Subject: Surveillance drone that takes off vertically

Hello,

We run flood and forest-fire watch from forty small stations, most without a runway. We need an uncrewed fixed-wing aircraft that takes off and lands vertically from a yard or a forest track, then flies on its wing for hours with a day and thermal camera. We'd take 60 a year.

On the camera alone it should stay up six hours, cruising near 100 km/h. It should also take a 5 kg payload, in a box up to 150 mm deep, under the belly. Those flights may be short, so you may leave fuel out for them. The camera must turn all the way round and tilt from the horizon to straight down.

For take-off, landing and one aborted landing we need five minutes of hover on a charge, with a fifth left in the batteries. Full lift should be at least 1.4 times the take-off weight, because our yards are gusty. Expect touchdowns at 0.5 m/s, and weather from −10 to 40 °C.

Two people carry it and rig it with hand tools. Empty, with its batteries, it should weigh 28 kg. The span must stay under 4.2 m for our sheds, and no packed piece may be longer than 2 m, the load length of our vans. Stations have petrol, and chargers for lithium batteries of 51.8 V nominal; please keep to that voltage. The crew must be able to make every propeller safe from outside, without opening the aircraft.

A light sheet-metal and plastics workshop will build it. It has no means of laminating carbon or glass, and its tools must stay simple enough for 60 aircraft a year.

Regards,
Head of Field Operations

**Design reasoning**

**Hover and cruise want different machines**

Six hours at 100 km/h settles the energy source. I take 41 kg at take-off, a figure I'll come back to, and a lift-to-drag ratio of 12. Drag is then 402 N / 12 = 34 N, which at 27.8 m/s is 0.93 kW in the air and about 1.4 kW at the shaft. Six hours of that is 8.4 kWh, or some 47 kg of lithium pack at 180 Wh/kg. So cruise runs on petrol. Hover is short and needs fast control of each rotor, so it runs on batteries.

Tilting the lift rotors for cruise would save a propeller, but it puts full rotor thrust through a pivot and still leaves the cruise on batteries. I keep the two systems apart: four fixed electric lift rotors, and one 60 cc flat twin driving a 610 mm pusher. A propeller on the nose would stand in the camera's view.

Each lift rotor is 762 mm across. In hover it gives 402 / 4 / cos 10° = 102 N, which takes 3.65 N·m at 3,670 rpm. The motor is rated at 4.2 N·m. All four draw about 130 A at 51.8 V. Hover power goes roughly as one over the diameter, so 610 mm rotors would draw 162 A and cut the hover from 5.9 to 4.7 minutes, under the five asked for. At its peak of 5.9 N·m a rotor gives 165 N.

Two seven-cell 16 Ah packs in series make the 51.8 V. They can give 400 A against 280 A at full thrust. Each controller is good for 120 A and sees 70 A.

**Where the rotors stand**

Two booms under the wing, 735 mm from the centre line, carry the rotors fore and aft of the wing. Arms from the fuselage would need their own structure beside a wing that has to be strong anyway. The rear discs pass 29 mm behind the trailing edge and 85 mm ahead of the tail. The front rotors stand about as far ahead of the centre of gravity as the rear ones stand behind it, so the boom can hardly be shorter.

The motors lean 10 degrees inboard. With one diagonal pair at 165 N and the other down to 39 N, which still carries the aircraft, the side forces differ by 126 × sin 10° = 22 N per rotor. On arms that add up to 1.32 m, that gives 29 N·m of yaw. The rotors' own reaction gives only 9 N·m. The lean costs 1.5 per cent of lift.

The booms run on to the tail, since the pusher leaves no room for one behind the fuselage. An inverted V joins their ends and ties them together. Separate fins with a tailplane would need more joints.

**A wing that is also a rotor mount**

Wing area is about 1.04 m², which asks for a lift coefficient of 0.82 in cruise. With 1.3 available, the stall is near 22 m/s. The span is 3.8 m.

The wing parts from its root 440 mm out, inboard of the boom, so wing and boom come off together. A carbon main spar, 24.85 mm outside and 21 inside, slides into a 7075 sleeve of 30 by 25. The sleeve sits in two blocks 96 mm apart on a 4 mm aluminium frame. At full lift, 325 N a side on a 615 mm lever is 200 N·m at the outer block, or 146 MPa in the sleeve (1,372 mm³). In flight each g puts about 99 N·m on the spar at the joint, or 134 MPa (738 mm³), ignoring the relief from the boom's weight. The load factor for gusts is still to be set, and sleeve and spar proved against it.

Yaw in hover also twists the wing. With one diagonal at 165 N and the other down to 39 N, a boom pitches with 126 N × 0.66 m = 83 N·m, or up to 90 N·m about the main spar. Skins must carry that, and here the missing laminate hurts. Formed polycarbonate of 1.5 mm would have about an eighth of the shear stiffness of 0.4 mm aluminium, and weigh more. So wing, root and tail skins are pressed from 0.4 mm 6061-T4. The ribs on both sides of the joint are aluminium; most others are 3 mm plywood. Aluminium skin grows about 0.7 mm against the carbon spar between boom and tip for 30 K, so the ribs are glued to the spars only as far out as the first one past the boom, and the others slide.

Each boom hangs on two 12 mm aluminium posts that stand on its floor and reach up into the wing. Bolts draw metal bushes down on them, so the printed pylon and saddle aren't squeezed.

**Body, fuel and legs**

The fuselage is deep and doubly curved, which suits polycarbonate formed over one-sided tools and trimmed on a router. Two 1.5 mm shells meet at a sharp chine, over plywood frames and floors cut by laser. Metal frames take the wing sleeves and carry four payload eyes. The tank holds about 9 litres over the wing, so burning fuel hardly moves the balance. The main hatch over tank and packs is formed from the same 1.5 mm sheet. The tank's roll-over valve stands 10 mm above the deck's line, so the hatch is domed there. It is held by 15 screws, which the crew undo to reach the packs.

Sixty sets a year don't justify moulds for the many odd shapes, such as tips, tail joints, fairings and camera housings. These are sintered in nylon. The boom has one section throughout, so it is extruded and drilled in a jig. The tank is rotationally moulded.

Each pair of feet is one bent 22 by 1.5 tube, clamped 84 mm from the centre. At 1,100 N a foot, the 111 mm lever gives 263 MPa (464 mm³), past the 240 MPa that 6061-T6 is sure to hold, and the dowel holes inside the clamps weaken the tube further. I estimate 5 mm of give by then. A bent arch is changed from outside.

**Moving surfaces and camera**

An aileron at full travel and 30 m/s needs about 0.3 × 551 Pa × 0.0375 m² × 0.056 m = 0.35 N·m; its servo is rated at 1.2. Arms and horns are both 19 mm, so travel and torque pass one to one. The same servo works the ruddervators and the throttle.

The camera ball hangs under the chin on small direct-drive motors of 0.12 N·m. A slip ring lets it pan without end; tilt runs from 20 degrees up to 90 down. Four gel isolators of 2 N/mm let the 0.9 kg unit sink 1.1 mm, which puts its resonance at 15 Hz, a quarter of the rotors' hover speed.

**Leads, building and service**

Battery current passes an arming plug on the port flank and a distribution board, then a blind-mating connector at each wing root. Pulling the plug parts the lift supply and the ignition's supply, and drops the relay for starter, servos and gimbal. Fuel passes a dry-break coupling in the firewall, which also serves for filling.

Frames and floors are bonded first, with engine and avionics on them. The hull, wing roots, tank and gimbal follow, then the deck. Wings, booms and tail are built apart. Rigging takes ten screws: eight in the wing straps and two in the tail locks. Hinge rods draw out through the wing tips and the tail's apex.

**Check against the brief**

- Hover: met by calculation with warm packs; 16 Ah × 0.8 / 130 A = 5.9 minutes. At 42.2 kg, the thinner air of 40 °C makes that about 142 A and 5.4 minutes, so a hot hover has to be flown too. Cold packs hold less, so −10 °C is to be tested.
- Full lift: met; 4 × 165 × cos 10° = 650 N, 1.6 times the weight against 1.4.
- Empty mass: missed. 41 kg less 6.7 kg of fuel leaves about 34 kg against 28, still to be weighed. The pieces come to about 33 kg by their volumes, which leaves little over 1 kg for leads, hoses, glue and paint. That won't do: the thick battery and motor leads alone weigh about 1.4 kg, and I estimate 2.5 kg for all of these. So expect about 35.5 kg empty and 42.2 kg with a full tank. Hover then draws 136 A and lasts 5.7 minutes, and full lift is 1.57 times the weight; both still meet the brief. Aluminium, plywood and polycarbonate in place of laminate are the price of this workshop. Will the buyer accept 35.5 kg? If not, the whole aircraft has to be designed lighter: its aluminium skins and booms weigh only about 5 kg together, so carbon ones alone can't save the 7.5 kg.
- Six hours: to be tested. At 0.6 kg/kWh, 6.7 kg of petrol lasts about 8 hours.
- Cruise speed: to be tested; the stall margin is modest.
- Payload: 5 kg met, with that much fuel left out, which leaves about two hours. A 150 mm box clears the ground by 49 mm below the eyes.
- Camera travel: met, but looking level aft the belly hides the upper half of the picture, and legs and payload break the rest. The buyer must be asked whether turning the aircraft will do; if not, the ball must hang lower.
- Touchdown at 0.5 m/s: missed on two feet. 42.2 kg brings 5.3 J. Four feet together meet it with about 760 N each and should just take it; two feet alone see about 1,080 N each, even with the rotors still carrying the weight, and the tube reaches 240 MPa at 1,000 N. The arch needs a thicker wall, worked out with its dowel holes, and then a drop test.
- Span: met, 3.8 m against 4.2 m.
- Packed length: met, under 2 m. The fuselage is 1.81 m and the wing 1.78 m. Wing and boom make an awkward cross, with the rotors turned across the boom.
- Rigging with hand tools: met; the ten M4 screws take 2.5 and 3 mm hex keys.
- Carrying by two: about 18 kg each at 35.5 kg, against 14 kg at the brief's 28 kg, so it hangs on the buyer's answer on mass.
- Voltage: met, 51.8 V for the lift packs in series and for the small standby pack that backs the electronics. One of four cells would give 14.8 V and need a charger of its own, so it has 14 cells of 3 Ah; 14 × 3.7 = 51.8 V. The power unit takes it at the same voltage as the lift packs. Its 155 Wh feed 40 W of electronics for over three hours, servos left out, and it weighs 0.77 kg. It may be charged at 3 A at most; whether the stations' chargers can be set that low has to be asked.
- Making safe from outside: missed while the rotors turn, met only with them at rest; the plug is close to the port front rotor, so the crew must wait until it stops. It must move to the nose, where a hand reaches it from ahead, clear of every disc, while its main fuse stays beside the packs so that the long leads are protected; room for the plug has to be found, and the leads add weight in the nose and pass the compass, so balance and heading must be checked.
- −10 to 40 °C: to be tested.

Other weak spots: losing one lift rotor in hover loses the aircraft. Nobody may stand inside a cleared circle while it hovers; the radius has to be worked out from height, speed and wind, and may rule out the smallest yards. Petrol attacks polycarbonate, so the hull depends on its polyurethane paint. The chine strips inside are still bare and must be painted too, and painted samples soaked in petrol.

The model that follows still has the arming plug on the port flank; its move and every open point above, tests included, must be settled before release.

design.py (build123d, millimetres) builds the pieces and their assembly, and ends with product, the parts list, where each made piece names the folder of its shop programs. Its other words: bodies: what moves as one, the first standing still; joins: how the copies of a body hold; joints: a tree, each at 0 in the pose drawn; loops: pins that close a linkage; cables: drawn only; order: each copy with the way it comes from, and how far; show: about six seconds of the product at work; yearly: how many are made in a year; spec: the ratings, loads, sizes and flows of such a product; drives: what moves each axis; tools: tool points with their payload; balances: it walks, flies, swims or balances. Part 1 of 5:

FILE: design.py
"""Hybrid VTOL surveillance aircraft: four electric lift rotors on two booms, a petrol pusher, an inverted-V tail and a camera ball.

x runs along the span toward the port tip, the nose points to -y. Paired pieces are drawn for the port side.
"""
import math
from dataclasses import dataclass
from functools import cache

from build123d import *


BOND = 0.15  # glue line
TRIM = 0.09  # the trimmed edges of formed skins stay this far from their seams
STUB_TRIM = 0.8  # cut from the root fairings' trailing edge, so that it is blunt
PRINT_GAP = 0.25  # round the spigots of printed pieces
PRINT_WALL = 1.6
CLEAR = {2.5: 2.9, 3: 3.4, 4: 4.5, 5: 5.5, 6: 6.6}  # ISO 273 clearance holes
PITCH = {2.5: 0.45, 3: 0.5, 4: 0.7, 5: 0.8, 6: 1}
WASHER_T = {4: 0.8, 5: 1, 6: 1.6}
PLY, HEAVY_PLY, RIB_PLY = 4, 6, 3

# ---------------------------------------------------------------- fuselage
CHINE_Z = 365
REAR_Y, NOSE_JOINT_Y, NOSE_Y = 298, -1140, -1184
SHELL = 1.5
SKIRT = 8  # the sections run on past the chine by this much, for the forming tools
CHINE_LAP, CHINE_FROM_Y = 9.5, -1060  # a strip inside each chine laps this far onto hull and deck
DECK, HULL = 1, -1
FUSELAGE_ROWS = {  # y; half width at the chine; shoulder's half width and height; height on the centre line
    DECK: [(-1140, 55, 26, 15, 18), (-1080, 96, 45, 28, 33), (-1020, 122, 58, 38, 44), (-900, 153, 76, 48, 56), (-740, 172, 92, 58, 68), (-570, 181, 108, 66, 77),
           (-420, 184, 122, 84, 93), (-270, 186, 132, 101, 108), (-50, 184, 136, 104, 110), (190, 181, 132, 97, 102), (298, 178, 128, 93, 97)],
    HULL: [(-1140, 55, 28, 22, 26), (-1080, 96, 54, 47, 53), (-1020, 122, 74, 68, 75), (-900, 153, 98, 97, 104), (-740, 172, 120, 120, 126), (-570, 181, 136, 135, 140),
           (-420, 184, 146, 142, 146), (-270, 186, 153, 144, 147), (-50, 184, 156, 144, 147), (190, 181, 154, 143, 146), (298, 178, 150, 140, 143)]}
NOSE_ROWS = [(-1140, 1, 1), (-1152, 0.81, 0.86), (-1164, 0.59, 0.7), (-1175, 0.37, 0.54), (-1184, 0.16, 0.38)]  # y; width and height as shares of the joint's
NOSE_SPIGOT = 12
# Plan outlines of the openings: the port half, as x, y and corner radius
BAY = [(112, 198, 40), (152, 160, 30), (154, -340, 400), (141, -552, 25), (96, -586, 120)]
BAY_MOUTH = [(106, 180, 35), (141, 148, 25), (143, -338, 400), (126, -538, 20), (88, -566, 110)]
HATCH = [(88, -630, 95), (140, -686, 55), (118, -835, 900), (87, -987, 35), (44, -1005, 80)]
HATCH_MOUTH = [(80, -648, 75), (121, -694, 40), (71, -974, 20), (38, -987, 60)]
RIM = [(118, 212, 40), (160, 168, 30), (162, -342, 400), (152, -688, 300), (99, -996, 35), (48, -1011, 80)]
HATCH_GAP, HATCH_FOOT, RIM_FOOT = 0.8, 29, 21  # hatch and rim end in level edges, this high above the chine
HATCH_SCREWS = [(122, -740), (106, -840), (83, -955)]
BAY_SCREWS = [(148, y) for y in (130, 15, -100, -215, -325)] + [(141, -420), (134, -515)]
FRONT_SCREW_Y = -576
VALVE_DOME_R, VALVE_PLAY = 30, 2.5  # the main hatch is domed over the fuel cap's roll-over valve
ANCHOR_D, ANCHOR_T, ANCHOR_H, ANCHOR_GLUE = 11, 0.8, 4, 0.12  # bonded nuts behind skins, floors and ribs
INLET = [(26, -1072, 5), (14, -1118, 5)]  # cooling inlet on the nose
INLET_DEPTH, COWL_T, LOUVRE_Y, LOUVRE_W = 11, 2, (-1092, -1112), 4
COWL = [(46, -1048, 10), (25, -1128, 8)]  # the raised surround of the inlet
FLANK_VENT = (143, 153, -404, -341)  # cooling air leaves under the packs: from and to in x, and in y
DRAIN_D, DRAIN_Y = 6, (-937, -290, -135, 26, 200)  # one in the belly for the nose with its inlet, and one for each closed bay between two frames
ANTENNA_Y, ANTENNA_Z = (-1028, 254), (47, 103)  # satellite antennas, nose and rear deck; their seats above the chine
ANTENNA_D, ANTENNA_H, ANTENNA_SEAT_D = 24, 55, 28
PITOT_D, PITOT_REACH, PITOT_STEM = 9, 102, 22

NOSE_FRAME_Y, BAY_FRAME_Y, HOOP_Y = -930, -610, -272
FIREWALL_Y = REAR_Y - HEAVY_PLY / 2
FLOOR_Z, FLOOR_W = 329, 264  # top of the main floor
AVIONICS_Z = 313
TAB_W, TAB_X, TAB_PLAY = 40, 70, 0.1
HOOP_BARS, HOOP_POSTS, HOOP_POST_W = (443, 449, 462), (-72, 0, 72), 9
SPAR_FRAME_T, REAR_FRAME_T = 4, 2
PAYLOAD_X, PAYLOAD_Z, PAYLOAD_LUG, PAYLOAD_Y = 60, 208, 18, -45  # four M6 eyes under the spar frames carry the payload at the centre of gravity

# Legs: each pair is one arch, which springs across the belly between two clamps
LEG_D, LEG_WALL, LEG_R, LEG_SPLAY = 22, 1.5, 66, 25
FOOT_X, FOOT_D, FOOT_BORE, FOOT_H, FOOT_SOLE = 200, 29, 21.3, 30, 8
LEG_UPRIGHT, ARCH_Z = 51, 202
CLAMP_X, CLAMP_W, CLAMP_T, CLAMP_GAP, CLAMP_PITCH, CLAMP_CAP_H = 84, 48, 10, 1, 34, 16
STEM_W, STEM_KNEE, STEM_BOLT_Z, CLAMP_THREAD = 16, (26, 46), (236, 304), (16, 20)  # the post that carries a clamp, with its lower bolt in the knee; tapped and drilled depth
DOWEL_D, DOWEL_L, DOWEL_IN, DOWEL_FIT, DOWEL_PLAY = 4, 12, 8, 0.02, 0.1  # it keeps the arch from turning
LEG_Y = (HOOP_Y + HEAVY_PLY / 2 + CLAMP_W / 2, REAR_Y - HEAVY_PLY - CLAMP_W / 2)

# ---------------------------------------------------------------- wing and tail
SKIN = 0.4


@dataclass(frozen=True)
class Panel:
    """A straight-tapered flying surface with one flap. X runs outboard, Y aft from the leading edge, Z is square to the chord."""
    root: float
    tip: float
    root_chord: float
    tip_chord: float
    thickness: float  # share of the chord, NACA four-digit section
    camber: float
    flap_middle: float
    flap_length: float
    flap_chord: float
    servo: tuple  # its axis ahead of and below the hinge
    lap: float  # share of the chord that the strip inside the leading edge reaches back
    pin: tuple  # the hinge rod is drawn out at the outboard (1) or inboard (-1) end; how far past the flap it ends, and its set screw stands

    def chord(self, x):
        return self.root_chord + (self.tip_chord - self.root_chord) * (x - self.root) / (self.tip - self.root)


WING = Panel(440, 1780, 306, 228, 0.135, 0.03, 1355, 670, 56, (78, 2), 0.03, (1, 156, 106))
TAIL = Panel(70, 740, 138, 138, 0.125, 0, 405, 586, 38, (51, 5), 0.06, (-1, 94, 52))
WING_LE_Y, WING_Z, ANHEDRAL, INCIDENCE = -112, 277, 1.9, 4.5
TAIL_LE_Y, TAIL_Z, TAIL_SLOPE = 1052, 502, 24
CAMBER_AT = 0.4
JOINT_GAP = 0.6  # between wing and root fairing
STUB_ROWS = [(135, -262, 372, 61), (160, -188, 354, 55), (180, -135, 342, 51), (205, -90, 331, 47.5), (240, -52, 322, 45), (285, -22, 316, 43.2),
             (340, -4, 312, 42.1), (400, 0, 308, 41.3), (440, 0, 306, 41.3)]  # X; Y of the leading and trailing edge; thickness
JOINT_BACK = 4  # the ribs on both sides of the joint stand back by this, for the connector's flanges
STUB_RIBS = (215, WING.root - JOINT_GAP - JOINT_BACK - PLY / 2)
STUB_RIB_T = (2, PLY)  # these two ribs and the wing's first are aluminium: they pass the boom's twist between skins and spars
STUB_LAP, MIDDLE_RIB_W = 0.035, 20
SIGHT_SLOT = (336, 82, 116, 6)  # over the main sleeve: X, Y, length, width
TIP_ROWS = [(1780, 0, 0, 0, 228), (1812, 0.5, 3, 2, 224), (1842, 6, 17, 20, 206), (1868, 18, 33, 60, 168), (1887, 35, 49, 108, 121), (1900, 55, 62, 152, 80)]  # X, Z, cant, leading edge, chord
TIP_SPIGOT = 12

# Spars and ribs. A tube is Y, Z, outside, bore, from X, to X.
MAIN_SPAR = (78, 7.5, 24.85, 21, 130, 1120)
OUTER_SPAR = (78, 7.5, 20.9, 19, 1020, 1765)
REAR_SPAR = (205, 6, 11.85, 10, 230, 900)
MAIN_SLEEVE = (78, 7.5, 30, 25, 8, WING.root - JOINT_GAP)
REAR_SLEEVE = (205, 6, 16, 12, 20, WING.root - JOINT_GAP)
TAIL_SPAR = (25, 0, 10, 8, 28, 778)
SLEEVE_MOUTH, SPAR_NOSE_L, SPAR_NOSE_SPIGOT = 0.8, 12, 10  # lead-ins of the wing joint
STRINGER, STRINGER_AT, STRINGER_X = (3, 6), (0.4, 0.56), (450, 1765)  # under the upper skin: section, shares of the chord, from and to
WING_RIBS = (WING.root + JOINT_BACK + RIB_PLY / 2, 535, 630, 880, 1012, 1180, 1530, 1698)
TAIL_RIBS = (106, 250, 560, 704)
AFT_WINDOW = [(220, -1, 2), (264, 1, 2), (264, 6, 2), (220, 14, 2)]  # it lightens the metal ribs behind the rear spar: Y, Z, corner radius
FORE_WINDOW = [(16, -5, 4), (57, -8, 4), (57, 11, 4), (16, 8, 4)]  # ahead of the main spar, on both sides of the joint
NOSE_WINDOW, NOSE_HOLE = [(-62, -6, 4), (4, -10, 4), (4, 24, 4), (-62, 9, 4)], (48, 8, 16)  # in the inner root rib
SPAR_BLOCK = (20, 40, 65, 50, 6)  # length, depth, height, screw pitch, thread
REAR_BLOCK = (16, 22, 40, 28, 4)
SPAR_BLOCK_X, REAR_BLOCK_X = (24, 120), (32, 122)
LOOM_Y, LOOM_Z, LOOM_SLOT, LOOM_HOLE = 138, 6, (52, 17), 32  # cable way through the inner ribs and the hull
GROMMET_SLOT, GROMMET_WALL, GROMMET_LIP = (LOOM_SLOT[0], LOOM_HOLE - 6), 2, 1  # where the loom passes the inner root rib
POD_WAY = (22, 4, 10)  # for the hose and the coax of the starboard pod: Y, Z, diameter
WING_PLUG = (54, 16, 14)  # width, height, depth of each half
PLUG_FLANGE, PLUG_PITCH, PLUG_NOSE, PLUG_LEAD_IN = (82, 2), 70, 7, 1.2
SERVO_WAY, TAIL_WAY_Y = 9, 52
HARDPOINT_W, HARDPOINT_WEB, HARDPOINT_Y, HARDPOINT_HOLES = 48, 28, (11, 226), [(24, 3, 14), (102, 7, 14)]
COLLAR_D, COLLAR_H = (30, 24), 2  # round the boom's bolts, standing out of the upper skin
LATCH_Y, LATCH_W, LATCH_T, LATCH_BLOCK, LATCH_DEPTH = (38, 149), 12, 1.5, 24, 11  # two straps across the wing joint
LATCH_X = (STUB_RIBS[1] - PLY / 2 - BOND - LATCH_BLOCK / 2, WING_RIBS[0] + RIB_PLY / 2 + BOND + LATCH_BLOCK / 2)
LATCH_PITCH = LATCH_X[1] - LATCH_X[0]

FLAP_WALL, FLAP_END_GAP, HINGE_D, HINGE_BORE = 1, 1, 3, 3.2
HINGE_POINT, HINGE_SCOOP, HINGE_INSERT = 1, (7, 10), 6  # the rod's point; the recess in which pliers grip its end; the set screw's insert, from the rod's axis
LUG_T, LUG_W, LUG_REACH, LUG_EYE, LUG_INNER, LUG_FROM_END = 2, 5, 13, 3.6, 28, 35  # the lugs' side play takes the flaps' growth with heat
SLOT_W, SLOT_BACK = 3.2, 8  # to where the slot's round end begins
ARM, ARM_T = 19, 3  # servo arms and horns are alike: the links are parallelograms
HORN_TONGUE = 0.7  # share of the flap's chord that its horn reaches back inside it
SERVO_L, SERVO_W, SERVO_UP, SERVO_DOWN, SERVO_AXIS = 35.5, 15, 8, 21, 8
SERVO_EARS, SERVO_PITCH, SERVO_EAR_T, SERVO_ARM_Z = 49, 42.5, 2, 12
SERVO_RIB_T = 3
ROD_END_BALL, ROD_END_W, ROD_END_EYE, ROD_END_EYE_W, ROD_END_L, ROD_END_THREAD = 7.94, 6, 12, 4.5, 21, 10  # ISO 12240-4 series K, M3
SERVO_WINDOW = (-37, 27, -18, 36)  # from and to along the hinge, and aft of the servo's axis: the servo slides out of its rib and comes down through it
EAR_D, EAR_T, EAR_REACH, EAR_HOLE = 11, 2.5, 10, 6  # the fairings' two screws, beside the window
APEX_R, APEX_SLOT = 110, (58, 44, 6, 1.2)  # the recess on top: Y, length, width, depth
ROOT_FOOT = (44, 168, 13)  # width, length, height of the tail's foot on the boom
ROOT_SCREW_Y = (TAIL_LE_Y + 2, TAIL_LE_Y + 118)

# ---------------------------------------------------------------- booms and lift units
BOOM_X, BOOM_TOP = 735, 177
BOOM_SECTION = [(25, 0, 7), (37, -24, 12), (22, -53, 12)]  # x, z from the top, corner radius
BOOM_WALL = 1.3
BOOM_Y, COLLAR_L, TAIL_TUBE_END = (-765, 900), 32, 1235
BOOM_NOSE_L, BOOM_TAIL_L, CAP_SPIGOT, COUPLER_SPIGOT = 64, 54, 8, 60
CAP_ROWS = [(0, 1, 1), (0.3, 0.95, 0.98), (0.6, 0.78, 0.9), (0.85, 0.5, 0.74), (1, 0.16, 0.5)]  # length, width and height as shares
LOCK_Y, LOCK_BLOCK = 868, (26, 54, 10)  # tail lock on top of the boom
PYLON_W, PYLON_H, PYLON_FOOT, PYLON_TOP = 46, 42, (-152, 140), (-104, 112)
PYLON_BOLT_Y, PYLON_WAY = (-64, 72), (26, 22, 48)  # the way: y, width, length
BUSH_D, BUSH_PITCH, BUSH_L, BUSH_WALL = 22, 26, 3, 1.2  # printed collars line the cable holes in the booms
TIE_D, TIE_L, TIE_CHAMFER, TIE_THREAD = 12, 118, 0.8, (18, 22)  # two posts stand on the boom's floor and reach into the wing; tapped and drilled depth
TIE_BUSH_L, TIE_FLANGE = 10, (20, 2.5)  # the bolt draws this bush down on the post, so no plastic lies in its grip
TIE_WASHER = (28, 28, 3)  # a plate under each post spreads its pull over the whole width of the boom's floor
MOTOR_Y, MOTOR_CANT = (-730, 586), 10  # the motors lean inboard
SEAT_D, SEAT_H, SEAT_BORE = 55, 14, 16
SEAT_BOLTS, SEAT_WEB, SEAT_COUNTERBORE = 32, 6, 8  # four screws hold the seat to the boom, and four more the motor to the seat
MOTOR_HARDPOINT, MOTOR_HARDPOINT_WAY = (41, 52, 3), 20  # inside the boom under each seat, as wide as its flat top
LEAD_COVER, LEAD_COVER_FROM = (30, 36, 4), 105  # over the plugs of the phase leads, this far from each motor
MOTOR_D, MOTOR_H, MOTOR_BOLTS, MOTOR_SHAFT = 97, 38, 35, 15
STATOR_D, STATOR_H, STATOR_SLOTS, MOTOR_POLES = 88, 20, 36, 42
PROP_BOLTS, PROP_HUB_D, PROP_HUB_H, PROP_PLATE_D, PROP_PLATE_T = 23, 42, 12, 36, 3
LIFT_BLADE = [(14, 30, 0, 10), (45, 36, 13, 8), (90, 60, 20, 6.5), (140, 66, 17, 5.5), (220, 57, 11, 4.2), (305, 43, 8, 3), (358, 30, 6.8, 2), (381, 13, 6.4, 1.2)]  # radius, chord, pitch angle, thickness
BLADE_RISE, PARKED = 8, (-3, 2, 3, 0)  # the tips are swept up; each rotor's angle to its boom at rest
ESC_Y, ESC_SIZE, ESC_PITCH, ESC_SEAT = (-370, 298), (38, 94, 13), 78, 3
RIVET_NUT_HOLE, RIVET_NUT_HEAD, RIVET_NUT_L, RIVET_NUT_THREAD = 5, (8, 0.8), 8.2, 3.7  # M3, flat head, under the controllers
ACCESS_D, LINER_BORE, LINER_L = 9, 13, 20

# ---------------------------------------------------------------- pusher
ENGINE_Z, PUSHER_Y, PUSHER_ANGLE = 393, 498, 7
PUSHER_BLADE = [(16, 34, 0, 17), (50, 34, 24, 13), (100, 46, 26, 8.5), (160, 48, 17, 6), (230, 38, 12, 4), (285, 23, 9.7, 2.4), (305, 9, 9, 1.2)]
PUSHER_HUB_D, PUSHER_HUB_H, PUSHER_BOLTS, PUSHER_PILOT, PUSHER_PLATE_T = 48, 20, 29, 10, 4
MOUNT_D, MOUNT_H, MOUNT_AT = 20, 20, [(x, z) for x in (-62, 62) for z in (-44, 44)]  # rubber mounts, from the crankshaft
MOUNT_THREAD, MOUNT_STACK = 6, MOUNT_H + 2 * WASHER_T[6]  # their tapped depth; a washer at each end leaves the throttle servo room as the engine rocks
ENGINE_PLATE_T, ENGINE_BOLTS, SPACER_D, SPACER_L = 4, 70, 12, 20
ENGINE_PLATE = [(78, 54, 14), (-78, 54, 14), (-94, -84, 10), (-30, -84, 10), (-22, -54, 8), (78, -54, 14)]
THROTTLE_DROP, THROTTLE_LINK, THROTTLE_SWING = 68, 72, 37
GUARD_T, GUARD_R = 2, 2
GUARD = [(50, 480, 0), (156, 480, 0), (235, 387, 0), (202, 293, 0), (124, 293, 4), (98, 446, 8), (42, 452, 3)]  # x, z, corner radius
GUARD_FLANGES = [(0, 44), (1, 18), (2, 18), (3, 18)]  # the edge that each stands on, and its depth
GUARD_WINDOWS = [[(152, 471, 3), (219, 392, 3), (176, 380, 3), (134, 458, 3)], [(224, 378, 3), (196, 302, 3), (166, 302, 3), (181, 366, 3)]]
GUARD_SCREWS = [(116, 425), (158, 365), (140, 312)]
FUEL_WAY, COUPLING_D, COUPLING_ENDS = (-94, 346), 12, (-28, 44)  # the dry-break coupling in the firewall, and the ends of its barbs
VENT_AT, VENT_D, VENT_STEM = (100, -160), 6, 16  # the tank's vent leaves through the belly
OUTLET_Z, OUTLET = 272, (130, 52)  # in the firewall: cooling air and the engine's leads leave here, and the boxes under the floor come out

# ---------------------------------------------------------------- in the bay
TANK_Y, TANK_W, TANK_H, TANK_R, TANK_WALL = (-292, 150), 240, 84, 16, 3
TANK_HUMP_Y, TANK_HUMP_H = -116, 111
TANK_RIDGE = (34, 30, 125)  # width, front end, height
NECK_Y, NECK_D, NECK_H, NECK_BORE, CAP_D, CAP_H = -10, 45, 28, 34, 58, 19
NECK_PITCH, NECK_TURNS, NECK_THREAD, VALVE_H = 4, 2, (1.4, 2.8, 1), 44  # the neck's moulded thread: its height, and its width at root and crest
TANK_DIMPLE = (91, 108, 10, 3)  # in each side of the ridge: y, z, radius, depth
SUMP, SUMP_Y = (90, 70, 30), -135  # it hangs through the floor
TANK_SLIDE = 24  # the tank slides aft by this to come out from under the hoop
STRAP_W, STRAP_T, TANK_STRAP_Y = 20, 1, (-70, -215)
STRAP_SLOT, STRAP_TAIL, BUCKLE = (22, 3), 18, (45, 26, 6)  # the buckle: x, length, height
EYE_T, EYE_W, EYE_H, EYE_FOOT, EYE_SLOT_Z = 3, 32, 12, (56, 6), 5  # the tank's straps pass through eyes that stand in the floor
TRAY_SLOT_Z = 30  # and the packs' through the tray's walls
PACK, PACK_Y = (184, 74, 98), (-362, -438)  # 7 cells, 16 Ah each
STANDBY, STANDBY_Y = (150, 52, 72), -506  # 14 cells, 3 Ah, upright in two rows
TRAY_T, TRAY_W, TRAY_H, TRAY_Y = 1, 206, 84, (-533, -324)
TRAY_LIP = (180, 20)  # width and height of the lips that stop the packs fore and aft
TANK_STOP = (200, 30)  # width and height
BULKHEAD, BULKHEAD_T, BULKHEAD_SCREWS = (216, 45, 20), 1.5, [(s * x, 164) for s in (-1, 1) for x in (76, 100)]  # behind the tank: width, height, foot
TRAY_SCREWS = [(s * x, y) for s in (-1, 1) for x, y in ((84, -524), (97, -472), (97, -400), (97, -334))]
TRAY_WINDOW = (130, 44)  # under each pack
BOARD_SIZE, BOARD_T, BOARD_Y, BOARD_HOLES, STANDOFF_H, STANDOFF_AF = (150, 84), 2, 216, (140, 74), 10, 5.5  # power board
BOARD_PLUGS = {"battery": (-26, -28, 52), "port": (56, 17, 24), "starboard": (-56, 17, 24), "autopilot": (0, 34, 1.25)}  # x, y, pitch
STUD_H = 12  # where the ring lugs lie above the board
STUD_SIZES, PIN_PITCH, PIN_HOLE = {8: (8, 22), 6: (5, 13)}, 2.54, 1.45  # press-fit terminals by their thread: pins in a row, width of the body
UNITS = {  # bought boxes: size; x, y and z of the face that they are screwed to; 1 on it, -1 under it
    "Autopilot": ((92, 48, 26), (0, -652, AVIONICS_Z), 1), "Radio": ((48, 86, 22), (104, -690, AVIONICS_Z), 1),
    "Satellite receiver": ((48, 70, 18), (-104, -690, AVIONICS_Z), 1), "Gimbal controller": ((62, 44, 16), (0, -882, AVIONICS_Z), 1),
    "Power unit": ((120, 64, 42), (0, 164, FLOOR_Z - PLY), -1), "Ignition unit": ((62, 30, 26), (0, 272, FLOOR_Z - PLY), -1)}
UNIT_SEAT = 3  # every box is screwed from above: those that stand on a floor through their own foot
ARMING_Y, ARMING_Z, ARMING_D, ARMING_DEPTH, ARMING_FLANGE, ARMING_PITCH = -452, 290, 44, 36, (60, 3), 46  # the arming plug is pulled from outside, on the port flank
ARMING_STUDS, ARMING_NOTCH = 22, (20, 56)  # its leads come down through a notch in the floor's edge
AVIONICS_WAY = (63, -648, 20)  # on each side, supply leads come up through the avionics floor
PROBE_X, PROBE_D, PROBE_NOSE, ROD_ANTENNA_D, ROD_ANTENNA_L = 384, 19, 34, 13, 180  # starboard wing root

# ---------------------------------------------------------------- gimbal
GIMBAL_Y, GIMBAL_Z, GIMBAL_WELL_D = -772, 214, 212  # the well leaves the gimbal room to sway on its dampers
BALL_R, BALL_WALL, BALL_SIDE, BALL_SIDE_T, LID_Y = 76, 2.5, 58, 4, 45
WINDOWS = [(21, 0, 40), (-27, 0, 24)]  # day and thermal camera: x, z, diameter
WINDOW_Y, GLASS_T = -61, 2
CAMERA_PLATE_Y, CAMERA_PLATE_T, BALL_POSTS = 24, 2, [(x, z) for x in (-30, 30) for z in (-39, 39)]
CHEEK_D, CHEEK_X, CHEEK_WALL, CHEEK_CAP_H, YOKE_W = 84, (60, 82), 4, 10, 46
BRIDGE_Z, BRIDGE_T, BRIDGE_BOSS = 79, 12, 3
YOKE_SCREW = (72, 16)
GIMBAL_MOTOR_D, GIMBAL_MOTOR_H, GIMBAL_MOTOR_BORE, ROTOR_BOLTS, STATOR_BOLTS = 46, 20, 13, 22, 32
AXLE_D, AXLE_PLAY, AXLE_BORE, AXLE_FLANGE, BEARING_D, BEARING_W = 12, 0.03, 7, (30, 4), 21, 5  # bearing 6801
PILOT_L, DRIVER_WAY = 2, 6  # motor and axle are centred by pilots; the motor's screws are driven through the opposite wall
DAMPER_D, DAMPER_WAIST, DAMPER_H, DAMPER_AT, GIMBAL_PLATE_T, GIMBAL_ARM_W = 15, 8, 15, 42, 4, 18  # on four of 2 N/mm the gimbal sinks 1.1 and rings at 15 Hz, a quarter of the rotors' speed
SLIP_RING_D, SLIP_SHAFT_D, SLIP_FLAT, SLIP_PITCH, SLIP_FLANGE_T = 12.4, 6, 0.8, 27, 2.5

LOW = (Align.CENTER, Align.CENTER, Align.MIN)
HIGH = (Align.CENTER, Align.CENTER, Align.MAX)


# ================================================================ curves and frames
def between(rows, at):
    """The row at a station, on curves that pass through the given rows and never overshoot them."""
    k = min(max(sum(r[0] <= at for r in rows) - 1, 0), len(rows) - 2)
    h = rows[k + 1][0] - rows[k][0]
    t = (at - rows[k][0]) / h

    def rate(i, c):
        return (rows[i + 1][c] - rows[i][c]) / (rows[i + 1][0] - rows[i][0])

    def slope(i, c):
        p, q = rate(max(i - 1, 0), c), rate(min(i, len(rows) - 2), c)
        return 2 * p * q / (p + q) if p * q > 0 else 0

    if not 0 <= t <= 1:
        return [rows[k][c] + rate(k, c) * h * t for c in range(1, len(rows[0]))]
    return [(1 + 2 * t) * (1 - t) ** 2 * rows[k][c] + t * (1 - t) ** 2 * h * slope(k, c) + t * t * (3 - 2 * t) * rows[k + 1][c] + t * t * (t - 1) * h * slope(k + 1, c)
            for c in range(1, len(rows[0]))]


def on_poles(poles, u):
    """A point of the clamped cubic B-spline on these poles, u from 0 to 1."""
    spans = len(poles) - 3
    knots = [0] * 3 + [i / spans for i in range(spans + 1)] + [1] * 3
    k = min(max(int(u * spans), 0), spans - 1)
    p = list(poles[k:k + 4])
    for r in range(1, 4):
        for j in range(3, r - 1, -1):
            a = (u - knots[j + k]) / (knots[j + k + 4 - r] - knots[j + k])
            p[j] = (1 - a) * p[j - 1] + a * p[j]
    return p[3]


def inset(curve, u, station, depth):
    """The point that lies depth under a skin, square to it, in the plane of its section. Points of sections are complex numbers."""
    along = curve(u + 1e-4, station) - curve(u - 1e-4, station)
    inward = 1j * along / abs(along)
    lean = ((curve(u, station + 0.5) - curve(u, station - 0.5)) / inward).real
    return curve(u, station) + inward * depth * math.hypot(1, lean)


def solve(f, low, high):
    """Where f changes its sign between low and high."""
    for _ in range(36):
        middle = (low + high) / 2
        low, high = (middle, high) if (f(middle) > 0) == (f(low) > 0) else (low, middle)
    return low


def spread(a, b, steps):
    return [a + (b - a) * k / steps for k in range(steps + 1)]


def loop(*runs):
    """A closed wire: a spline through each run of points, and straight lines from run to run."""
    edges = []
    for run, after in zip(runs, runs[1:] + runs[:1]):
        if len(run) > 1:
            edges.append(Edge.make_spline([Vector(p) for p in run], parameters=list(range(len(run)))))
        if (Vector(run[-1]) - Vector(after[0])).length > 1e-6:
            edges.append(Edge.make_line(run[-1], after[0]))
    return Wire(edges)


def outline(corners):
    """A face in the XY plane from corners (x, y, radius)."""
    points, arcs = [Vector(x, y) for x, y, _ in corners], []
    for k, (_, _, radius) in enumerate(corners):
        p = points[k]
        a, b = (points[k - 1] - p).normalized(), (points[(k + 1) % len(points)] - p).normalized()
        half = math.acos(a.dot(b)) / 2
        reach = radius / math.tan(half)
        arcs.append((p + a * reach, p + (a + b).normalized() * (radius / math.sin(half) - radius), p + b * reach))
    edges = []
    for arc, after, corner in zip(arcs, arcs[1:] + arcs[:1], corners):
        edges += [Edge.make_three_point_arc(*arc)] if corner[2] else []
        edges.append(Edge.make_line(arc[2], after[0]))
    face = Face(Wire(edges))
    return face if face.normal_at().Z > 0 else -face


def symmetric(half, grown=0.0):
    """A face from the corners on its +x side. A convex one may be grown all round."""
    corners = half + [(-x, y, r) for x, y, r in reversed(half)]
    points, moved = [complex(x, y) for x, y, _ in corners], []
    for k, p in enumerate(points):
        a, b = ((q - p) / abs(q - p) for q in (points[k - 1], points[(k + 1) % len(points)]))
        p -= (a + b) * grown / abs((a / b).imag)
        moved.append((p.real, p.imag, corners[k][2] and max(corners[k][2] + grown, 0.5)))
    return outline(moved)


def prism(face, reach=400):
    return Solid.extrude(Pos(0, 0, -reach) * face, (0, 0, 2 * reach))


def block(x, y, z):
    """A box from ranges along the three axes."""
    return Solid.make_box(abs(x[1] - x[0]), abs(y[1] - y[0]), abs(z[1] - z[0]), Plane((min(x), min(y), min(z))))


def frame(origin, z_dir, x_dir=None):
    return Plane(origin=origin, x_dir=x_dir, z_dir=z_dir).location


def point(place, *local):
    return (place * Pos(*local)).position


def way(place, *local):
    return point(place, *local) - place.position


def bore(place, d, depth, above=0):
    """A hole that runs from a place down its z axis."""
    return place * Solid.make_cylinder(d / 2, depth + above, Plane((0, 0, -depth)))


def circle_of(d, count=4, start=45):
    return [(d / 2 * math.cos(a), d / 2 * math.sin(a)) for a in (math.radians(start + 360 * k / count) for k in range(count))]


def across(place, flip="x"):
    """The starboard twin of a place, for a piece that is symmetric, or mirrored, along its own axis flip."""
    plane = Plane(place)
    origin, x, z = (Vector(-v.X, v.Y, v.Z) for v in (plane.origin, plane.x_dir, plane.z_dir))
    return frame(origin, -z if flip == "z" else z, -x if flip == "x" else x)


def both(*places, flip="x"):
    return [*places, *(across(p, flip) for p in places)]


def starboard(piece):
    with BuildPart() as twin:
        add(piece.mirror(Plane.YZ))
    return twin.part


def plate(sketch, thickness):
    """A flat piece, with its middle plane at z = 0."""
    with BuildPart() as flat:
        extrude(sketch, amount=thickness / 2, both=True)
    return flat.part


OVER = Rot(180, 0, 0)
FUSELAGE = Pos(0, 0, CHINE_Z)
WING_AT = Pos(0, WING_LE_Y, WING_Z) * Rot(0, ANHEDRAL, 0) * Rot(-INCIDENCE, 0, 0)
TAIL_AT = Pos(0, TAIL_LE_Y, TAIL_Z) * Rot(0, TAIL_SLOPE, 0)
BOOM_AT = Pos(BOOM_X, 0, BOOM_TOP)
GIMBAL_AT = Pos(0, GIMBAL_Y, GIMBAL_Z)


def rib_at(x):
    """Ribs and tubes: their x is the panel's Y, their y its Z, their z its X."""
    return frame((x, 0, 0), (1, 0, 0), (0, 1, 0))


def frame_at(y):
    """Frames: their x and y are the aircraft's x and z, their z points forward."""
    return frame((0, y, 0), (0, -1, 0), (1, 0, 0))


# ================================================================ fuselage skin
@cache
def fuselage_poles(side, y):
    width, shoulder_x, shoulder_h, height = between(FUSELAGE_ROWS[side], y)
    chine, shoulder = complex(width, 0), complex(shoulder_x, shoulder_h)
    flank = [chine + (shoulder - chine) * f for f in (-SKIRT / shoulder_h, 0.3, 0.72, 1)]
    return [*flank, complex(0.68 * shoulder_x, (shoulder_h + 3 * height) / 4), complex(0.3 * shoulder_x, height), complex(0, height)]


def fuselage_point(side, u, y, depth=0.0):
    """x and height from the chine; u runs from the port chine (0) over the centre line (1) to starboard (2)."""
    def curve(u, y):
        p = on_poles(fuselage_poles(side, y), min(u, 2 - u))
        return p if u <= 1 else -p.conjugate()
    return inset(curve, u, y, depth) if depth else curve(u, y)


def fuselage_run(side, y, depth, start=0.0):
    return [(p.real, y, side * p.imag) for p in (fuselage_point(side, u, y, depth) for u in spread(start, 2 - start, 32))]


def at_height(side, y, height, depth=0.0):
    return solve(lambda u: fuselage_point(side, u, y, depth).imag - height, 0, 1)


def half_width(y, z, depth=0.0):
    """Of the hull, at a height above the ground."""
    return fuselage_point(HULL, at_height(HULL, y, CHINE_Z - z, depth), y, depth).real


def on_skin(side, u, y, depth=0.0):
    """A place on the deck or the hull, or depth under it, with z square to the skin and x aft."""
    p, a, b = (Vector(q.real, v, side * q.imag) for q, v in ((fuselage_point(side, s, v), v) for s, v in ((u, y), (u + 0.001, y), (u, y + 0.2))))
    normal = (b - p).cross(a - p).normalized() * side
    return frame(p - normal * depth, normal, b - p)


def in_plan_on(side, x, y, depth=0.0):
    return on_skin(side, solve(lambda u: fuselage_point(side, u, y).real - x, 0, 2), y, depth)


def on_deck(x, y, depth=0.0):
    return in_plan_on(DECK, x, y, depth)


def stations(first, last):
    return [first + (last - first) * f for f in spread(0, 1, max(round((last - first) / 40), 3))]


@cache
def fuselage_body(side, depth=0.0, first=NOSE_JOINT_Y, last=REAR_Y):
    return Solid.make_loft([loop(fuselage_run(side, y, depth)) for y in stations(first, last)])


def seam(side):
    """Where an upper (1) or a lower (-1) skin ends; the skin lies on the plane's positive side."""
    return Plane((0, 0, side * TRIM), z_dir=(0, 0, side))


@cache
def fuselage_shell(side, depth=0.0):
    """The deck or the hull before its openings are cut."""
    skin = Solid.make_loft([loop(fuselage_run(side, y, depth), fuselage_run(side, y, depth + SHELL)[::-1]) for y in stations(NOSE_JOINT_Y + TRIM, REAR_Y - TRIM)])
    return skin.split(seam(side))


def fuselage_section(y, depth, deck_depth=None):
    """The closed section at y, as runs of points from chine to chine."""
    runs = [fuselage_run(side, y, d, at_height(side, y, 0.4 * bool(d), d)) for side, d in ((DECK, deck_depth or depth), (HULL, depth))]
    return [run if depth else [(*run[0][:2], 0), *run[1:-1], (*run[-1][:2], 0)] for run in (runs[0], runs[1][::-1])]


def rectangle(x0, x1, y0, y1, radius=0):
    return outline([(x0, y0, radius), (x1, y0, radius), (x1, y1, radius), (x0, y1, radius)])


def disc(x, y, d):
    return Face(Wire.make_circle(d / 2, Plane((x, y, 0))))


RIM_DEPTH = SHELL + BOND
DECK_OPENINGS = [symmetric(BAY), symmetric(HATCH), symmetric(INLET), *(disc(0, y, ANTENNA_SEAT_D + 2 * PRINT_GAP) for y in ANTENNA_Y)]
HATCH_SCREW_AT = both(*(on_deck(x, y) for x, y in HATCH_SCREWS))
BAY_SCREW_AT = both(*(on_deck(x, y) for x, y in BAY_SCREWS)) + [on_deck(0, FRONT_SCREW_Y)]

ARMING_AT = FUSELAGE * on_skin(HULL, at_height(HULL, ARMING_Y, CHINE_Z - ARMING_Z), ARMING_Y, -PRINT_GAP)  # on a bed of sealant
ARMING_SPOTS = circle_of(ARMING_PITCH * math.sqrt(2))
VENT_OUTLET_AT = FUSELAGE * in_plan_on(HULL, *VENT_AT)


def hull_holes():
    """For sleeves, looms, the arming socket, the tank's vent and the drains: the place outside where each starts, its diameter and its depth."""
    roots = ((*MAIN_SLEEVE[:2], MAIN_SLEEVE[2] + 1), (*REAR_SLEEVE[:2], REAR_SLEEVE[2] + 1), (LOOM_Y, LOOM_Z, LOOM_HOLE))
    holes = [(at, d, 55) for y, z, d in roots for at in both(WING_AT * Pos(190, y, z) * Rot(0, 90, 0))]
    holes.append((across(WING_AT * Pos(190, *POD_WAY[:2]) * Rot(0, 90, 0)), POD_WAY[2], 55))
    holes += [(ARMING_AT * Pos(0, 0, 1), ARMING_D + 1, 8), *((ARMING_AT * Pos(x, y, 1), CLEAR[3], 6) for x, y in ARMING_SPOTS), (VENT_OUTLET_AT * Pos(0, 0, 1), VENT_D + 0.3, 6)]
    holes += [(FUSELAGE * in_plan_on(HULL, 0, y, -1), DRAIN_D, 6) for y in DRAIN_Y]
    return [(FUSELAGE.inverse() * at, d, depth) for at, d, depth in holes]


def hull_openings():
    """In plan, each with its name."""
    def window(x, y, width, length):
        return rectangle(x - width / 2, x + width / 2, y - length / 2, y + length / 2, 3.2)

    cuts = [("gimbal well", disc(0, GIMBAL_Y, GIMBAL_WELL_D))]
    for s in (-1, 1):
        cuts.append(("vent", rectangle(*sorted(s * x for x in FLANK_VENT[:2]), *FLANK_VENT[2:], 3.2)))
        cuts += [("leg post", window(s * CLAMP_X, y, CLAMP_T + 3, CLAMP_W + 3)) for y in LEG_Y]
        cuts += [("payload eye", window(s * PAYLOAD_X, y, PAYLOAD_LUG + 3, 7)) for y in (SPAR_FRAME_Y, REAR_FRAME_Y)]
    return cuts


def make_deck():
    with BuildPart() as deck:
        add(fuselage_shell(DECK))
        add([prism(opening) for opening in DECK_OPENINGS], mode=Mode.SUBTRACT)
    return deck.part


def make_hull():
    with BuildPart() as hull:
        add(fuselage_shell(HULL))
        add([prism(opening) for _, opening in hull_openings()], mode=Mode.SUBTRACT)
        add([bore(*hole) for hole in hull_holes()], mode=Mode.SUBTRACT)
    return hull.part


def chine_corner(y, depth, reach):
    """The V that lies depth inside the chine, as x and height: reach up the deck, its corner, and reach down the hull."""
    (a, b), (c, d) = ([complex(p.real, side * p.imag) for p in (fuselage_point(side, at_height(side, y, h, depth), y, depth) for h in (1, CHINE_LAP))] for side in (DECK, HULL))
    corner = a + (b - a) * ((c - a) / (d - c)).imag / ((b - a) / (d - c)).imag
    return [corner + (b - a) * (reach - corner.imag) / (b - a).imag, corner, corner + (d - c) * (-reach - corner.imag) / (d - c).imag]


CHINE_ENDS = [Vector(half_width(y, CHINE_Z), y, 0) for y in (CHINE_FROM_Y, REAR_Y - HEAVY_PLY - 2)]
CHINE_L = round((CHINE_ENDS[1] - CHINE_ENDS[0]).length)
CHINE_STATIONS = range(CHINE_FROM_Y - 30, REAR_Y + 40, 20)
CHINE_AT = frame(CHINE_ENDS[0], (CHINE_ENDS[1] - CHINE_ENDS[0]).cross(Vector(0, 0, 1)), CHINE_ENDS[1] - CHINE_ENDS[0])  # x aft, y up, z outward


def make_port_chine_strip():
    """It lies in notches of the frames, and joins hull and deck by a lap on each."""
    def section(y):
        outer, inner = (chine_corner(y, depth, CHINE_LAP + 1) for depth in (RIM_DEPTH, RIM_DEPTH + SHELL))
        return CHINE_AT.inverse() * loop(*([(p.real, y, p.imag)] for p in outer + inner[::-1]))

    with BuildPart() as strip:
        add(Solid.make_loft([section(y) for y in CHINE_STATIONS], ruled=True))
        add(block((0, CHINE_L), (-CHINE_LAP, CHINE_LAP), (-50, 200)), mode=Mode.INTERSECT)
    return strip.part


def make_starboard_chine_strip():
    return starboard(make_port_chine_strip())


def make_arming_socket():
    """Its flange lies on the hull at z = 0; the studs for the battery's leads are on its back."""
    width, thickness = ARMING_FLANGE
    with BuildPart() as socket:
        with BuildSketch():
            RectangleRounded(width, width, 7)
            with Locations(*ARMING_SPOTS):
                Circle(CLEAR[3] / 2, mode=Mode.SUBTRACT)
        extrude(amount=thickness)
        Cylinder(ARMING_D / 2, ARMING_DEPTH, align=HIGH)
        with Locations(*[(k * ARMING_STUDS / 2, 0, -ARMING_DEPTH) for k in (-1, 1)]):
            Cylinder(4, STUD_H, align=HIGH)
        with Locations((0, 0, thickness)):
            CounterSinkHole(ARMING_D / 2 - 4, ARMING_D / 2 - 3, ARMING_DEPTH / 2, 90)
    return socket.part


def make_arming_plug():
    """It bridges the socket's contacts, and has a loop for two fingers."""
    with BuildPart() as plug:
        with Locations((0, 0, ARMING_FLANGE[1])):
            Cylinder(ARMING_D / 2 - 4, ARMING_DEPTH / 2, align=HIGH)
            Cylinder(ARMING_D / 2, 8, align=LOW)
        with BuildSketch(Plane.XZ):
            with Locations((0, ARMING_FLANGE[1] + 22)):
                RectangleRounded(ARMING_D + 4, 32, 12)
                RectangleRounded(ARMING_D - 6, 20, 8, mode=Mode.SUBTRACT)
        extrude(amount=4, both=True)
    return plug.part


def make_vent_outlet():
    """A hose barb through the belly, with a spout that stands out in the airstream."""
    with BuildPart() as outlet:
        Cylinder(VENT_D + 1, 1, align=LOW)
        Cylinder(VENT_D / 2, 2 * VENT_STEM)
        Hole(1.5)
    return outlet.part


def make_hatch_rim():
    """One doubler under the deck gives both hatches their ledge."""
    with BuildPart() as rim:
        add(fuselage_shell(DECK, RIM_DEPTH))
        add(prism(symmetric(RIM)), mode=Mode.INTERSECT)
        split(bisect_by=Plane.XY.offset(RIM_FOOT))
        add([prism(symmetric(BAY_MOUTH)), prism(symmetric(HATCH_MOUTH))], mode=Mode.SUBTRACT)
        add([bore(at, CLEAR[3], 6, 1) for at in HATCH_SCREW_AT + BAY_SCREW_AT], mode=Mode.SUBTRACT)
    return rim.part


def make_nose_hatch():
    with BuildPart() as hatch:
        add(fuselage_shell(DECK))
        add(prism(symmetric(HATCH, -HATCH_GAP)), mode=Mode.INTERSECT)
        split(bisect_by=Plane.XY.offset(HATCH_FOOT))
        add([bore(at, CLEAR[3], 6, 1) for at in HATCH_SCREW_AT], mode=Mode.SUBTRACT)
    return hatch.part


def make_main_hatch():
    """Over the packs and the tank, with a dome that clears the fuel cap's roll-over valve."""
    dome = Pos(0, NECK_Y, FLOOR_Z + TANK_H + NECK_H + VALVE_H + VALVE_PLAY + SHELL - VALVE_DOME_R - CHINE_Z)
    with BuildPart() as hatch:
        add(fuselage_shell(DECK))
        add(prism(symmetric(BAY, -HATCH_GAP)), mode=Mode.INTERSECT)
        add(dome * Solid.make_sphere(VALVE_DOME_R) - fuselage_body(DECK, SHELL / 2, NECK_Y - 40, NECK_Y + 40))
        add(dome * Solid.make_sphere(VALVE_DOME_R - SHELL), mode=Mode.SUBTRACT)
        add([bore(at, CLEAR[3], 6, 1) for at in BAY_SCREW_AT], mode=Mode.SUBTRACT)
    return hatch.part


def make_anchor_nut():
    """An M3 nut on a round base, which is bonded behind the hatch's rim, a skin or a floor."""
    with BuildPart() as nut:
        Cylinder(ANCHOR_D / 2, ANCHOR_T, align=LOW)
        Cylinder(2.75, ANCHOR_H, align=LOW)
        Hole(3 / 2)
    return nut.part


NOSE_AT = Pos(0, NOSE_JOINT_Y, CHINE_Z)


def make_nose_cap():
    """The tip of the nose is a piece of its own that carries the pitot probe."""
    def ring(runs, y, wide=1.0, high=1.0):
        return loop(*([(x * wide, y - NOSE_JOINT_Y, z * high) for x, _, z in run] for run in runs))

    joint, spigot = fuselage_section(NOSE_JOINT_Y, 0), spread(NOSE_JOINT_Y, NOSE_JOINT_Y + NOSE_SPIGOT, 1)
    inner = fuselage_section(NOSE_JOINT_Y, SHELL + PRINT_GAP)
    with BuildPart() as cap:
        add(Solid.make_loft([ring(joint, *row) for row in NOSE_ROWS]))
        add(Solid.make_loft([ring(inner, y) for y in spigot], ruled=True))
        with Locations(frame((0, NOSE_Y - NOSE_JOINT_Y + 10, 0), (0, -1, 0))):
            Cone(8.5, 7, 14, align=LOW)  # boss for the probe
        add(Solid.make_loft([ring(joint, spigot[1] + 1, 0.82, 0.76), ring(joint, NOSE_JOINT_Y - 2, 0.82, 0.76), ring(joint, NOSE_JOINT_Y - 22, 0.45, 0.5)], ruled=True), mode=Mode.SUBTRACT)
        add(bore(frame((0, NOSE_SPIGOT, 0), (0, 1, 0)), 6.2, 80), mode=Mode.SUBTRACT)
    return cap.part


def make_air_inlet():
    """A sunk ramp that leads cooling air to the avionics, under two louvres; its raised surround lies on the deck."""
    span = COWL[1][1] - 8, COWL[0][1] + 8
    lip, toe = (on_deck(0, row[1]).position for row in INLET)
    ramp = frame(toe, (lip - toe - Vector(0, 0, INLET_DEPTH)).cross(Vector(-1, 0, 0)), (1, 0, 0))
    over_ramp, top, deck = ramp * block((-50, 50), (-20, 80), (0, 60)), fuselage_body(DECK, -COWL_T, *span), fuselage_body(DECK, -ANCHOR_GLUE)
    with BuildPart() as inlet:
        add(prism(symmetric(INLET, -PRINT_GAP)) & top & ramp * block((-50, 50), (-20, 80), (-4, 60)))
        add((prism(symmetric(COWL)) & top & block((-60, 60), span, (5, 100))) - deck)
        add(prism(symmetric(INLET, -PRINT_GAP - PRINT_WALL)) & over_ramp, mode=Mode.SUBTRACT)
        add([(prism(symmetric(INLET)) & block((-40, 40), (y - LOUVRE_W / 2, y + LOUVRE_W / 2), (5, 100)) & top) - deck for y in LOUVRE_Y])
        add(over_ramp & block((-18, 18), (lip.Y - 6, lip.Y + 20), (0, lip.Z - 4.5)), mode=Mode.SUBTRACT)  # throat
    return inlet.part


ANTENNA_AT = [Pos(0, y, z) for y, z in zip(ANTENNA_Y, ANTENNA_Z)]


def antenna_seat(k):
    y = ANTENNA_Y[k]
    with BuildPart() as seat:
        with Locations((0, 0, -11)):
            Cylinder(ANTENNA_SEAT_D / 2 + 2.5, 20, align=LOW)  # flange under the deck
        add(ANTENNA_AT[k].inverse() * fuselage_body(DECK, SHELL + PRINT_GAP, y - 30, y + 30), mode=Mode.INTERSECT)
        Cylinder(ANTENNA_SEAT_D / 2, 11, align=HIGH)
        with Locations(Pos(0, 0, -11) * OVER):
            CounterBoreHole(CLEAR[6] / 2, 10, 7, 12)
    return seat.part


def make_nose_antenna_seat():
    return antenna_seat(0)


def make_rear_antenna_seat():
    return antenna_seat(1)


def make_antenna():
    """Helical satellite antenna on its threaded socket."""
    with BuildPart() as antenna:
        Cylinder(ANTENNA_D / 2, ANTENNA_H, align=LOW)
        fillet(antenna.edges().sort_by(Axis.Z)[-1], 3)
        Cylinder(ANTENNA_D / 2 + 1.5, 12, align=LOW)
        Cylinder(3, 11, align=HIGH)
    return antenna.part


def make_pitot_probe():
    with BuildPart() as probe:
        with BuildSketch(Plane.XZ):
            Polygon((1, -PITOT_STEM), (3, -PITOT_STEM), (3, 0), (6.5, 0), (6.5, 14), (PITOT_D / 2, 18), (PITOT_D / 2, PITOT_REACH - 24), (2, PITOT_REACH - 4), (1, PITOT_REACH - 4), align=None)
        revolve()
    return probe.part


def frame_outline(y, thickness, top=None):
    """The room inside the shells where it is narrowest over the frame's thickness."""
    at = y + thickness / 2 if y > 0 else y - thickness / 2
    under_rim = RIM_DEPTH * (1 + (RIM[-1][1] < y < RIM[0][1]))
    face = Face(loop(*([(x, z + CHINE_Z) for x, _, z in run] for run in fuselage_section(at, RIM_DEPTH, under_rim))))
    face = face if face.normal_at().Z > 0 else -face
    if y < CHINE_ENDS[1].Y and not top:  # notches for the chine strips
        notch = [(p.real, p.imag + CHINE_Z, 0) for p in chine_corner(at, 2 * RIM_DEPTH + BOND, CHINE_LAP + PRINT_GAP)]
        face = (face - [outline([(s * x, z, r) for x, z, r in (*notch, (250, *notch[2][1:]), (250, *notch[0][1:]))]) for s in (-1, 1)]).face()
    return face & outline([(-250, 0, 0), (250, 0, 0), (250, top, 0), (-250, top, 0)]) if top else face

def tab_slots(top):
    """A floor's tabs lie on the bottom of these."""
    return [rectangle(x - TAB_W / 2 - TAB_PLAY, x + TAB_W / 2 + TAB_PLAY, top - PLY, top + 0.5) for x in (-TAB_X, TAB_X)]


def leg_bolt_holes():
    return [(s * CLAMP_X, z) for s in (1, -1) for z in STEM_BOLT_Z]


def make_nose_frame():
    with BuildSketch() as shape:
        add(frame_outline(NOSE_FRAME_Y, PLY))
        add([*tab_slots(AVIONICS_Z), symmetric([(100, 330, 14), (112, 362, 8), (52, 396, 25)])], mode=Mode.SUBTRACT)
    return plate(shape.sketch, PLY)


def make_bay_frame():
    with BuildSketch() as shape:
        add(frame_outline(BAY_FRAME_Y, PLY))
        add(tab_slots(AVIONICS_Z) + tab_slots(FLOOR_Z), mode=Mode.SUBTRACT)
        add([symmetric([(150, 342, 12), (150, 368, 12), (88, 415, 40)]), symmetric([(112, 250, 20), (132, 296, 10)])], mode=Mode.SUBTRACT)
    return plate(shape.sketch, PLY)


def make_hoop_frame():
    """It carries the front legs, and spans the open bay with a latticed arch."""
    sill, (under, low, high) = FLOOR_Z - PLY, HOOP_BARS
    with BuildSketch() as shape:
        add(frame_outline(HOOP_Y, HEAVY_PLY))
        add(symmetric([(FLOOR_W / 2 + TAB_PLAY, sill, 0), (FLOOR_W / 2 + TAB_PLAY, FLOOR_Z + 6, 0), (160, FLOOR_Z + 6, 8), (160, 375, 20), (124, under, 12)]), mode=Mode.SUBTRACT)
        edges = [-118, *HOOP_POSTS, 118]
        for left, right in zip(edges, edges[1:]):
            with Locations(((left + right) / 2, (low + high) / 2 - 1.5 * (abs(left + right) > 100))):
                RectangleRounded(right - left - HOOP_POST_W, high - low - 3 * (abs(left + right) > 100), 4, mode=Mode.SUBTRACT)
        add(symmetric([(66, 240, 15), (52, 304, 15)]), mode=Mode.SUBTRACT)
        with Locations(*leg_bolt_holes()):
            Circle(CLEAR[5] / 2, mode=Mode.SUBTRACT)
    return plate(shape.sketch, HEAVY_PLY)


def make_firewall():
    with BuildSketch() as shape:
        add(frame_outline(FIREWALL_Y, HEAVY_PLY))
        add([*tab_slots(FLOOR_Z), disc(*FUEL_WAY, COUPLING_D + 0.5)], mode=Mode.SUBTRACT)
        with Locations((0, OUTLET_Z)):
            RectangleRounded(*OUTLET, 8, mode=Mode.SUBTRACT)
        for d, spots in ((5, leg_bolt_holes()), (6, [(x, ENGINE_Z + z) for x, z in MOUNT_AT]), (4, [(s * x, z) for x, z in GUARD_SCREWS for s in (1, -1)])):
            with Locations(*spots):
                Circle(CLEAR[d] / 2, mode=Mode.SUBTRACT)
    return plate(shape.sketch, HEAVY_PLY)


def make_fuel_coupling():
    """Its hexagon lies on the firewall's back at z = 0. Both halves shut when they are parted, and the refuelling pump plugs in here."""
    with BuildPart() as coupling:
        with BuildSketch():
            RegularPolygon(8, 6, major_radius=False)
        extrude(amount=4)
        Cylinder(7.5, COUPLING_ENDS[1] - 12, align=LOW)
        Cylinder(COUPLING_D / 2, -COUPLING_ENDS[0] - 12, align=HIGH)
        with Locations((0, 0, COUPLING_ENDS[0])):
            Cylinder(2.2, COUPLING_ENDS[1] - COUPLING_ENDS[0], align=LOW)
        with Locations((0, 8, 14)):
            Box(9, 5, 8)  # latch
        Hole(1.5)
    return coupling.part


def block_at(sleeve, x):
    """A sleeve's block: x along the sleeve, z aft, square to the frame."""
    return frame(point(WING_AT, x, *sleeve[:2]), (0, 1, 0), way(WING_AT, 1, 0, 0))


SPAR_BLOCK_AT = [block_at(MAIN_SLEEVE, x) for x in SPAR_BLOCK_X]
REAR_BLOCK_AT = [block_at(REAR_SLEEVE, x) for x in REAR_BLOCK_X]
SPAR_FRAME_Y = SPAR_BLOCK_AT[0].position.Y - (SPAR_BLOCK[1] + SPAR_FRAME_T) / 2
REAR_FRAME_Y = REAR_BLOCK_AT[0].position.Y + (REAR_BLOCK[1] + REAR_FRAME_T) / 2


def block_screws(places, size):
    return [at * Pos(0, k * size[3] / 2, 0) for at in places for k in (-1, 1)]


def spar_frame(y, thickness, places, size):
    """It carries the wings' bending across the hull, the floor on two tabs, and the payload on two eyes."""
    with BuildSketch() as shape:
        add(frame_outline(y, thickness, FLOOR_Z - PLY))
        with Locations((-TAB_X, FLOOR_Z - PLY - 0.5), (TAB_X, FLOOR_Z - PLY - 0.5)):
            Rectangle(TAB_W, 2 * PLY)
        with Locations((-PAYLOAD_X, PAYLOAD_Z), (PAYLOAD_X, PAYLOAD_Z)):
            Circle(PAYLOAD_LUG / 2)
            Rectangle(PAYLOAD_LUG, PAYLOAD_LUG, align=(Align.CENTER, Align.MIN))
            Circle(CLEAR[6] / 2, mode=Mode.SUBTRACT)
        if abs(y - TANK_STRAP_Y[0]) < EYE_FOOT[0] / 2:
            with Locations((-EYE_X, FLOOR_Z - PLY), (EYE_X, FLOOR_Z - PLY)):
                RectangleRounded(EYE_T + 3, 2 * EYE_FOOT[1] + 3, 1.5, mode=Mode.SUBTRACT)
        with Locations((-TAB_X - 2, 272), (TAB_X + 2, 272)):
            SlotOverall(62, 52, rotation=90, mode=Mode.SUBTRACT)
        with Locations(*[(p.position.X, p.position.Z) for p in both(*block_screws(places, size))]):
            Circle(CLEAR[size[4]] / 2, mode=Mode.SUBTRACT)
    return plate(shape.sketch, thickness)


def make_spar_frame():
    return spar_frame(SPAR_FRAME_Y, SPAR_FRAME_T, SPAR_BLOCK_AT, SPAR_BLOCK)


def make_rear_spar_frame():
    return spar_frame(REAR_FRAME_Y, REAR_FRAME_T, REAR_BLOCK_AT, REAR_BLOCK)


def sleeve_block(size, sleeve):
    length, depth, height, pitch, thread = size
    with BuildPart() as holder:
        Box(length, height, depth)
        with Locations(Rot(0, 90, 0)):
            Hole(sleeve[2] / 2 + 0.1)
        with Locations((0, -pitch / 2, 0), (0, pitch / 2, 0)):
            Hole(CLEAR[thread] / 2)
    return holder.part


def make_spar_block():
    return sleeve_block(SPAR_BLOCK, MAIN_SLEEVE)


def make_rear_spar_block():
    return sleeve_block(REAR_BLOCK, REAR_SLEEVE)


def unit_screws(name):
    """A bought box has two screws along its longer side."""
    (length, width, _), at, up = UNITS[name]
    reach = max(length, width) / 2 - 9
    return [Pos(*at) * (Rot(0, 0, 0) if up > 0 else OVER) * (Pos(k * reach, 0, 0) if length > width else Pos(0, k * reach, 0)) for k in (-1, 1)]


def unit_holes(low, high):
    return [(p.position.X, p.position.Y) for name in UNITS for p in unit_screws(name) if low < p.position.Y < high]


BOARD_SCREWS = [(sx * BOARD_HOLES[0] / 2, BOARD_Y + sy * BOARD_HOLES[1] / 2) for sx in (-1, 1) for sy in (-1, 1)]
STRAP_PLAY = 0.3  # either side of the bar that a strap turns round
EYE_X = TANK_W / 2 + STRAP_T + STRAP_PLAY + EYE_T / 2
EYE_SPOTS = [(s * EYE_X, y) for y in TANK_STRAP_Y for s in (1, -1)]
TANK_STOP_Y = TANK_Y[0] - 1 - PLY / 2
FLOOR_WAYS = [(-104, 210, 16), (50, 272, 16), (40, -562, 16)]  # leads go down to the power unit: its return, the board's signals, the standby pack's


def make_main_floor():
    front, rear = BAY_FRAME_Y + PLY / 2, REAR_Y - HEAVY_PLY
    with BuildSketch() as shape:
        with Locations((0, (front + rear) / 2)):
            Rectangle(FLOOR_W, rear - front)
        with Locations(*[(x, y) for x in (-TAB_X, TAB_X) for y in (front, rear)]):
            Rectangle(TAB_W, 2 * PLY)
        for y, thickness in ((SPAR_FRAME_Y, SPAR_FRAME_T), (REAR_FRAME_Y, REAR_FRAME_T), (TANK_STOP_Y, PLY)):
            with Locations((-TAB_X, y), (TAB_X, y)):
                Rectangle(TAB_W + 2 * TAB_PLAY, max(thickness, RIB_PLY) + 2 * TAB_PLAY, mode=Mode.SUBTRACT)
        with Locations((-54, 24), (54, 24)):
            RectangleRounded(80, 96, 16, mode=Mode.SUBTRACT)
        with Locations((0, SUMP_Y + TANK_SLIDE / 2)):
            RectangleRounded(SUMP[0] + 10, SUMP[1] + TANK_SLIDE + 10, 12, mode=Mode.SUBTRACT)
        with Locations(*[(0, y) for y in PACK_Y]):
            RectangleRounded(*TRAY_WINDOW, 12, mode=Mode.SUBTRACT)
        with Locations((FLOOR_W / 2, ARMING_Y)):
            RectangleRounded(2 * ARMING_NOTCH[0], ARMING_NOTCH[1], 6, mode=Mode.SUBTRACT)
        with Locations(*EYE_SPOTS):
            Rectangle(EYE_T + 2 * BOND, EYE_W + 2 * BOND, mode=Mode.SUBTRACT)
        add([disc(*hole) for hole in FLOOR_WAYS], mode=Mode.SUBTRACT)
        with Locations(*BOARD_SCREWS, *TRAY_SCREWS, *BULKHEAD_SCREWS, *unit_holes(front, rear)):
            Circle(CLEAR[3] / 2, mode=Mode.SUBTRACT)
    return plate(shape.sketch, PLY)


def make_tank_stop():
    """It stands on two tabs ahead of the tank, and keeps it from sliding forward."""
    width, height = TANK_STOP
    with BuildSketch() as shape:
        add(symmetric([(width / 2, 0, 0), (width / 2, height, 8)]))
        with Locations((-TAB_X, 0), (TAB_X, 0)):
            Rectangle(TAB_W, 2 * PLY)
    return plate(shape.sketch, PLY)


BULKHEAD_EDGE = TANK_Y[1] + 1 + 2 * BULKHEAD_T  # where its bend begins
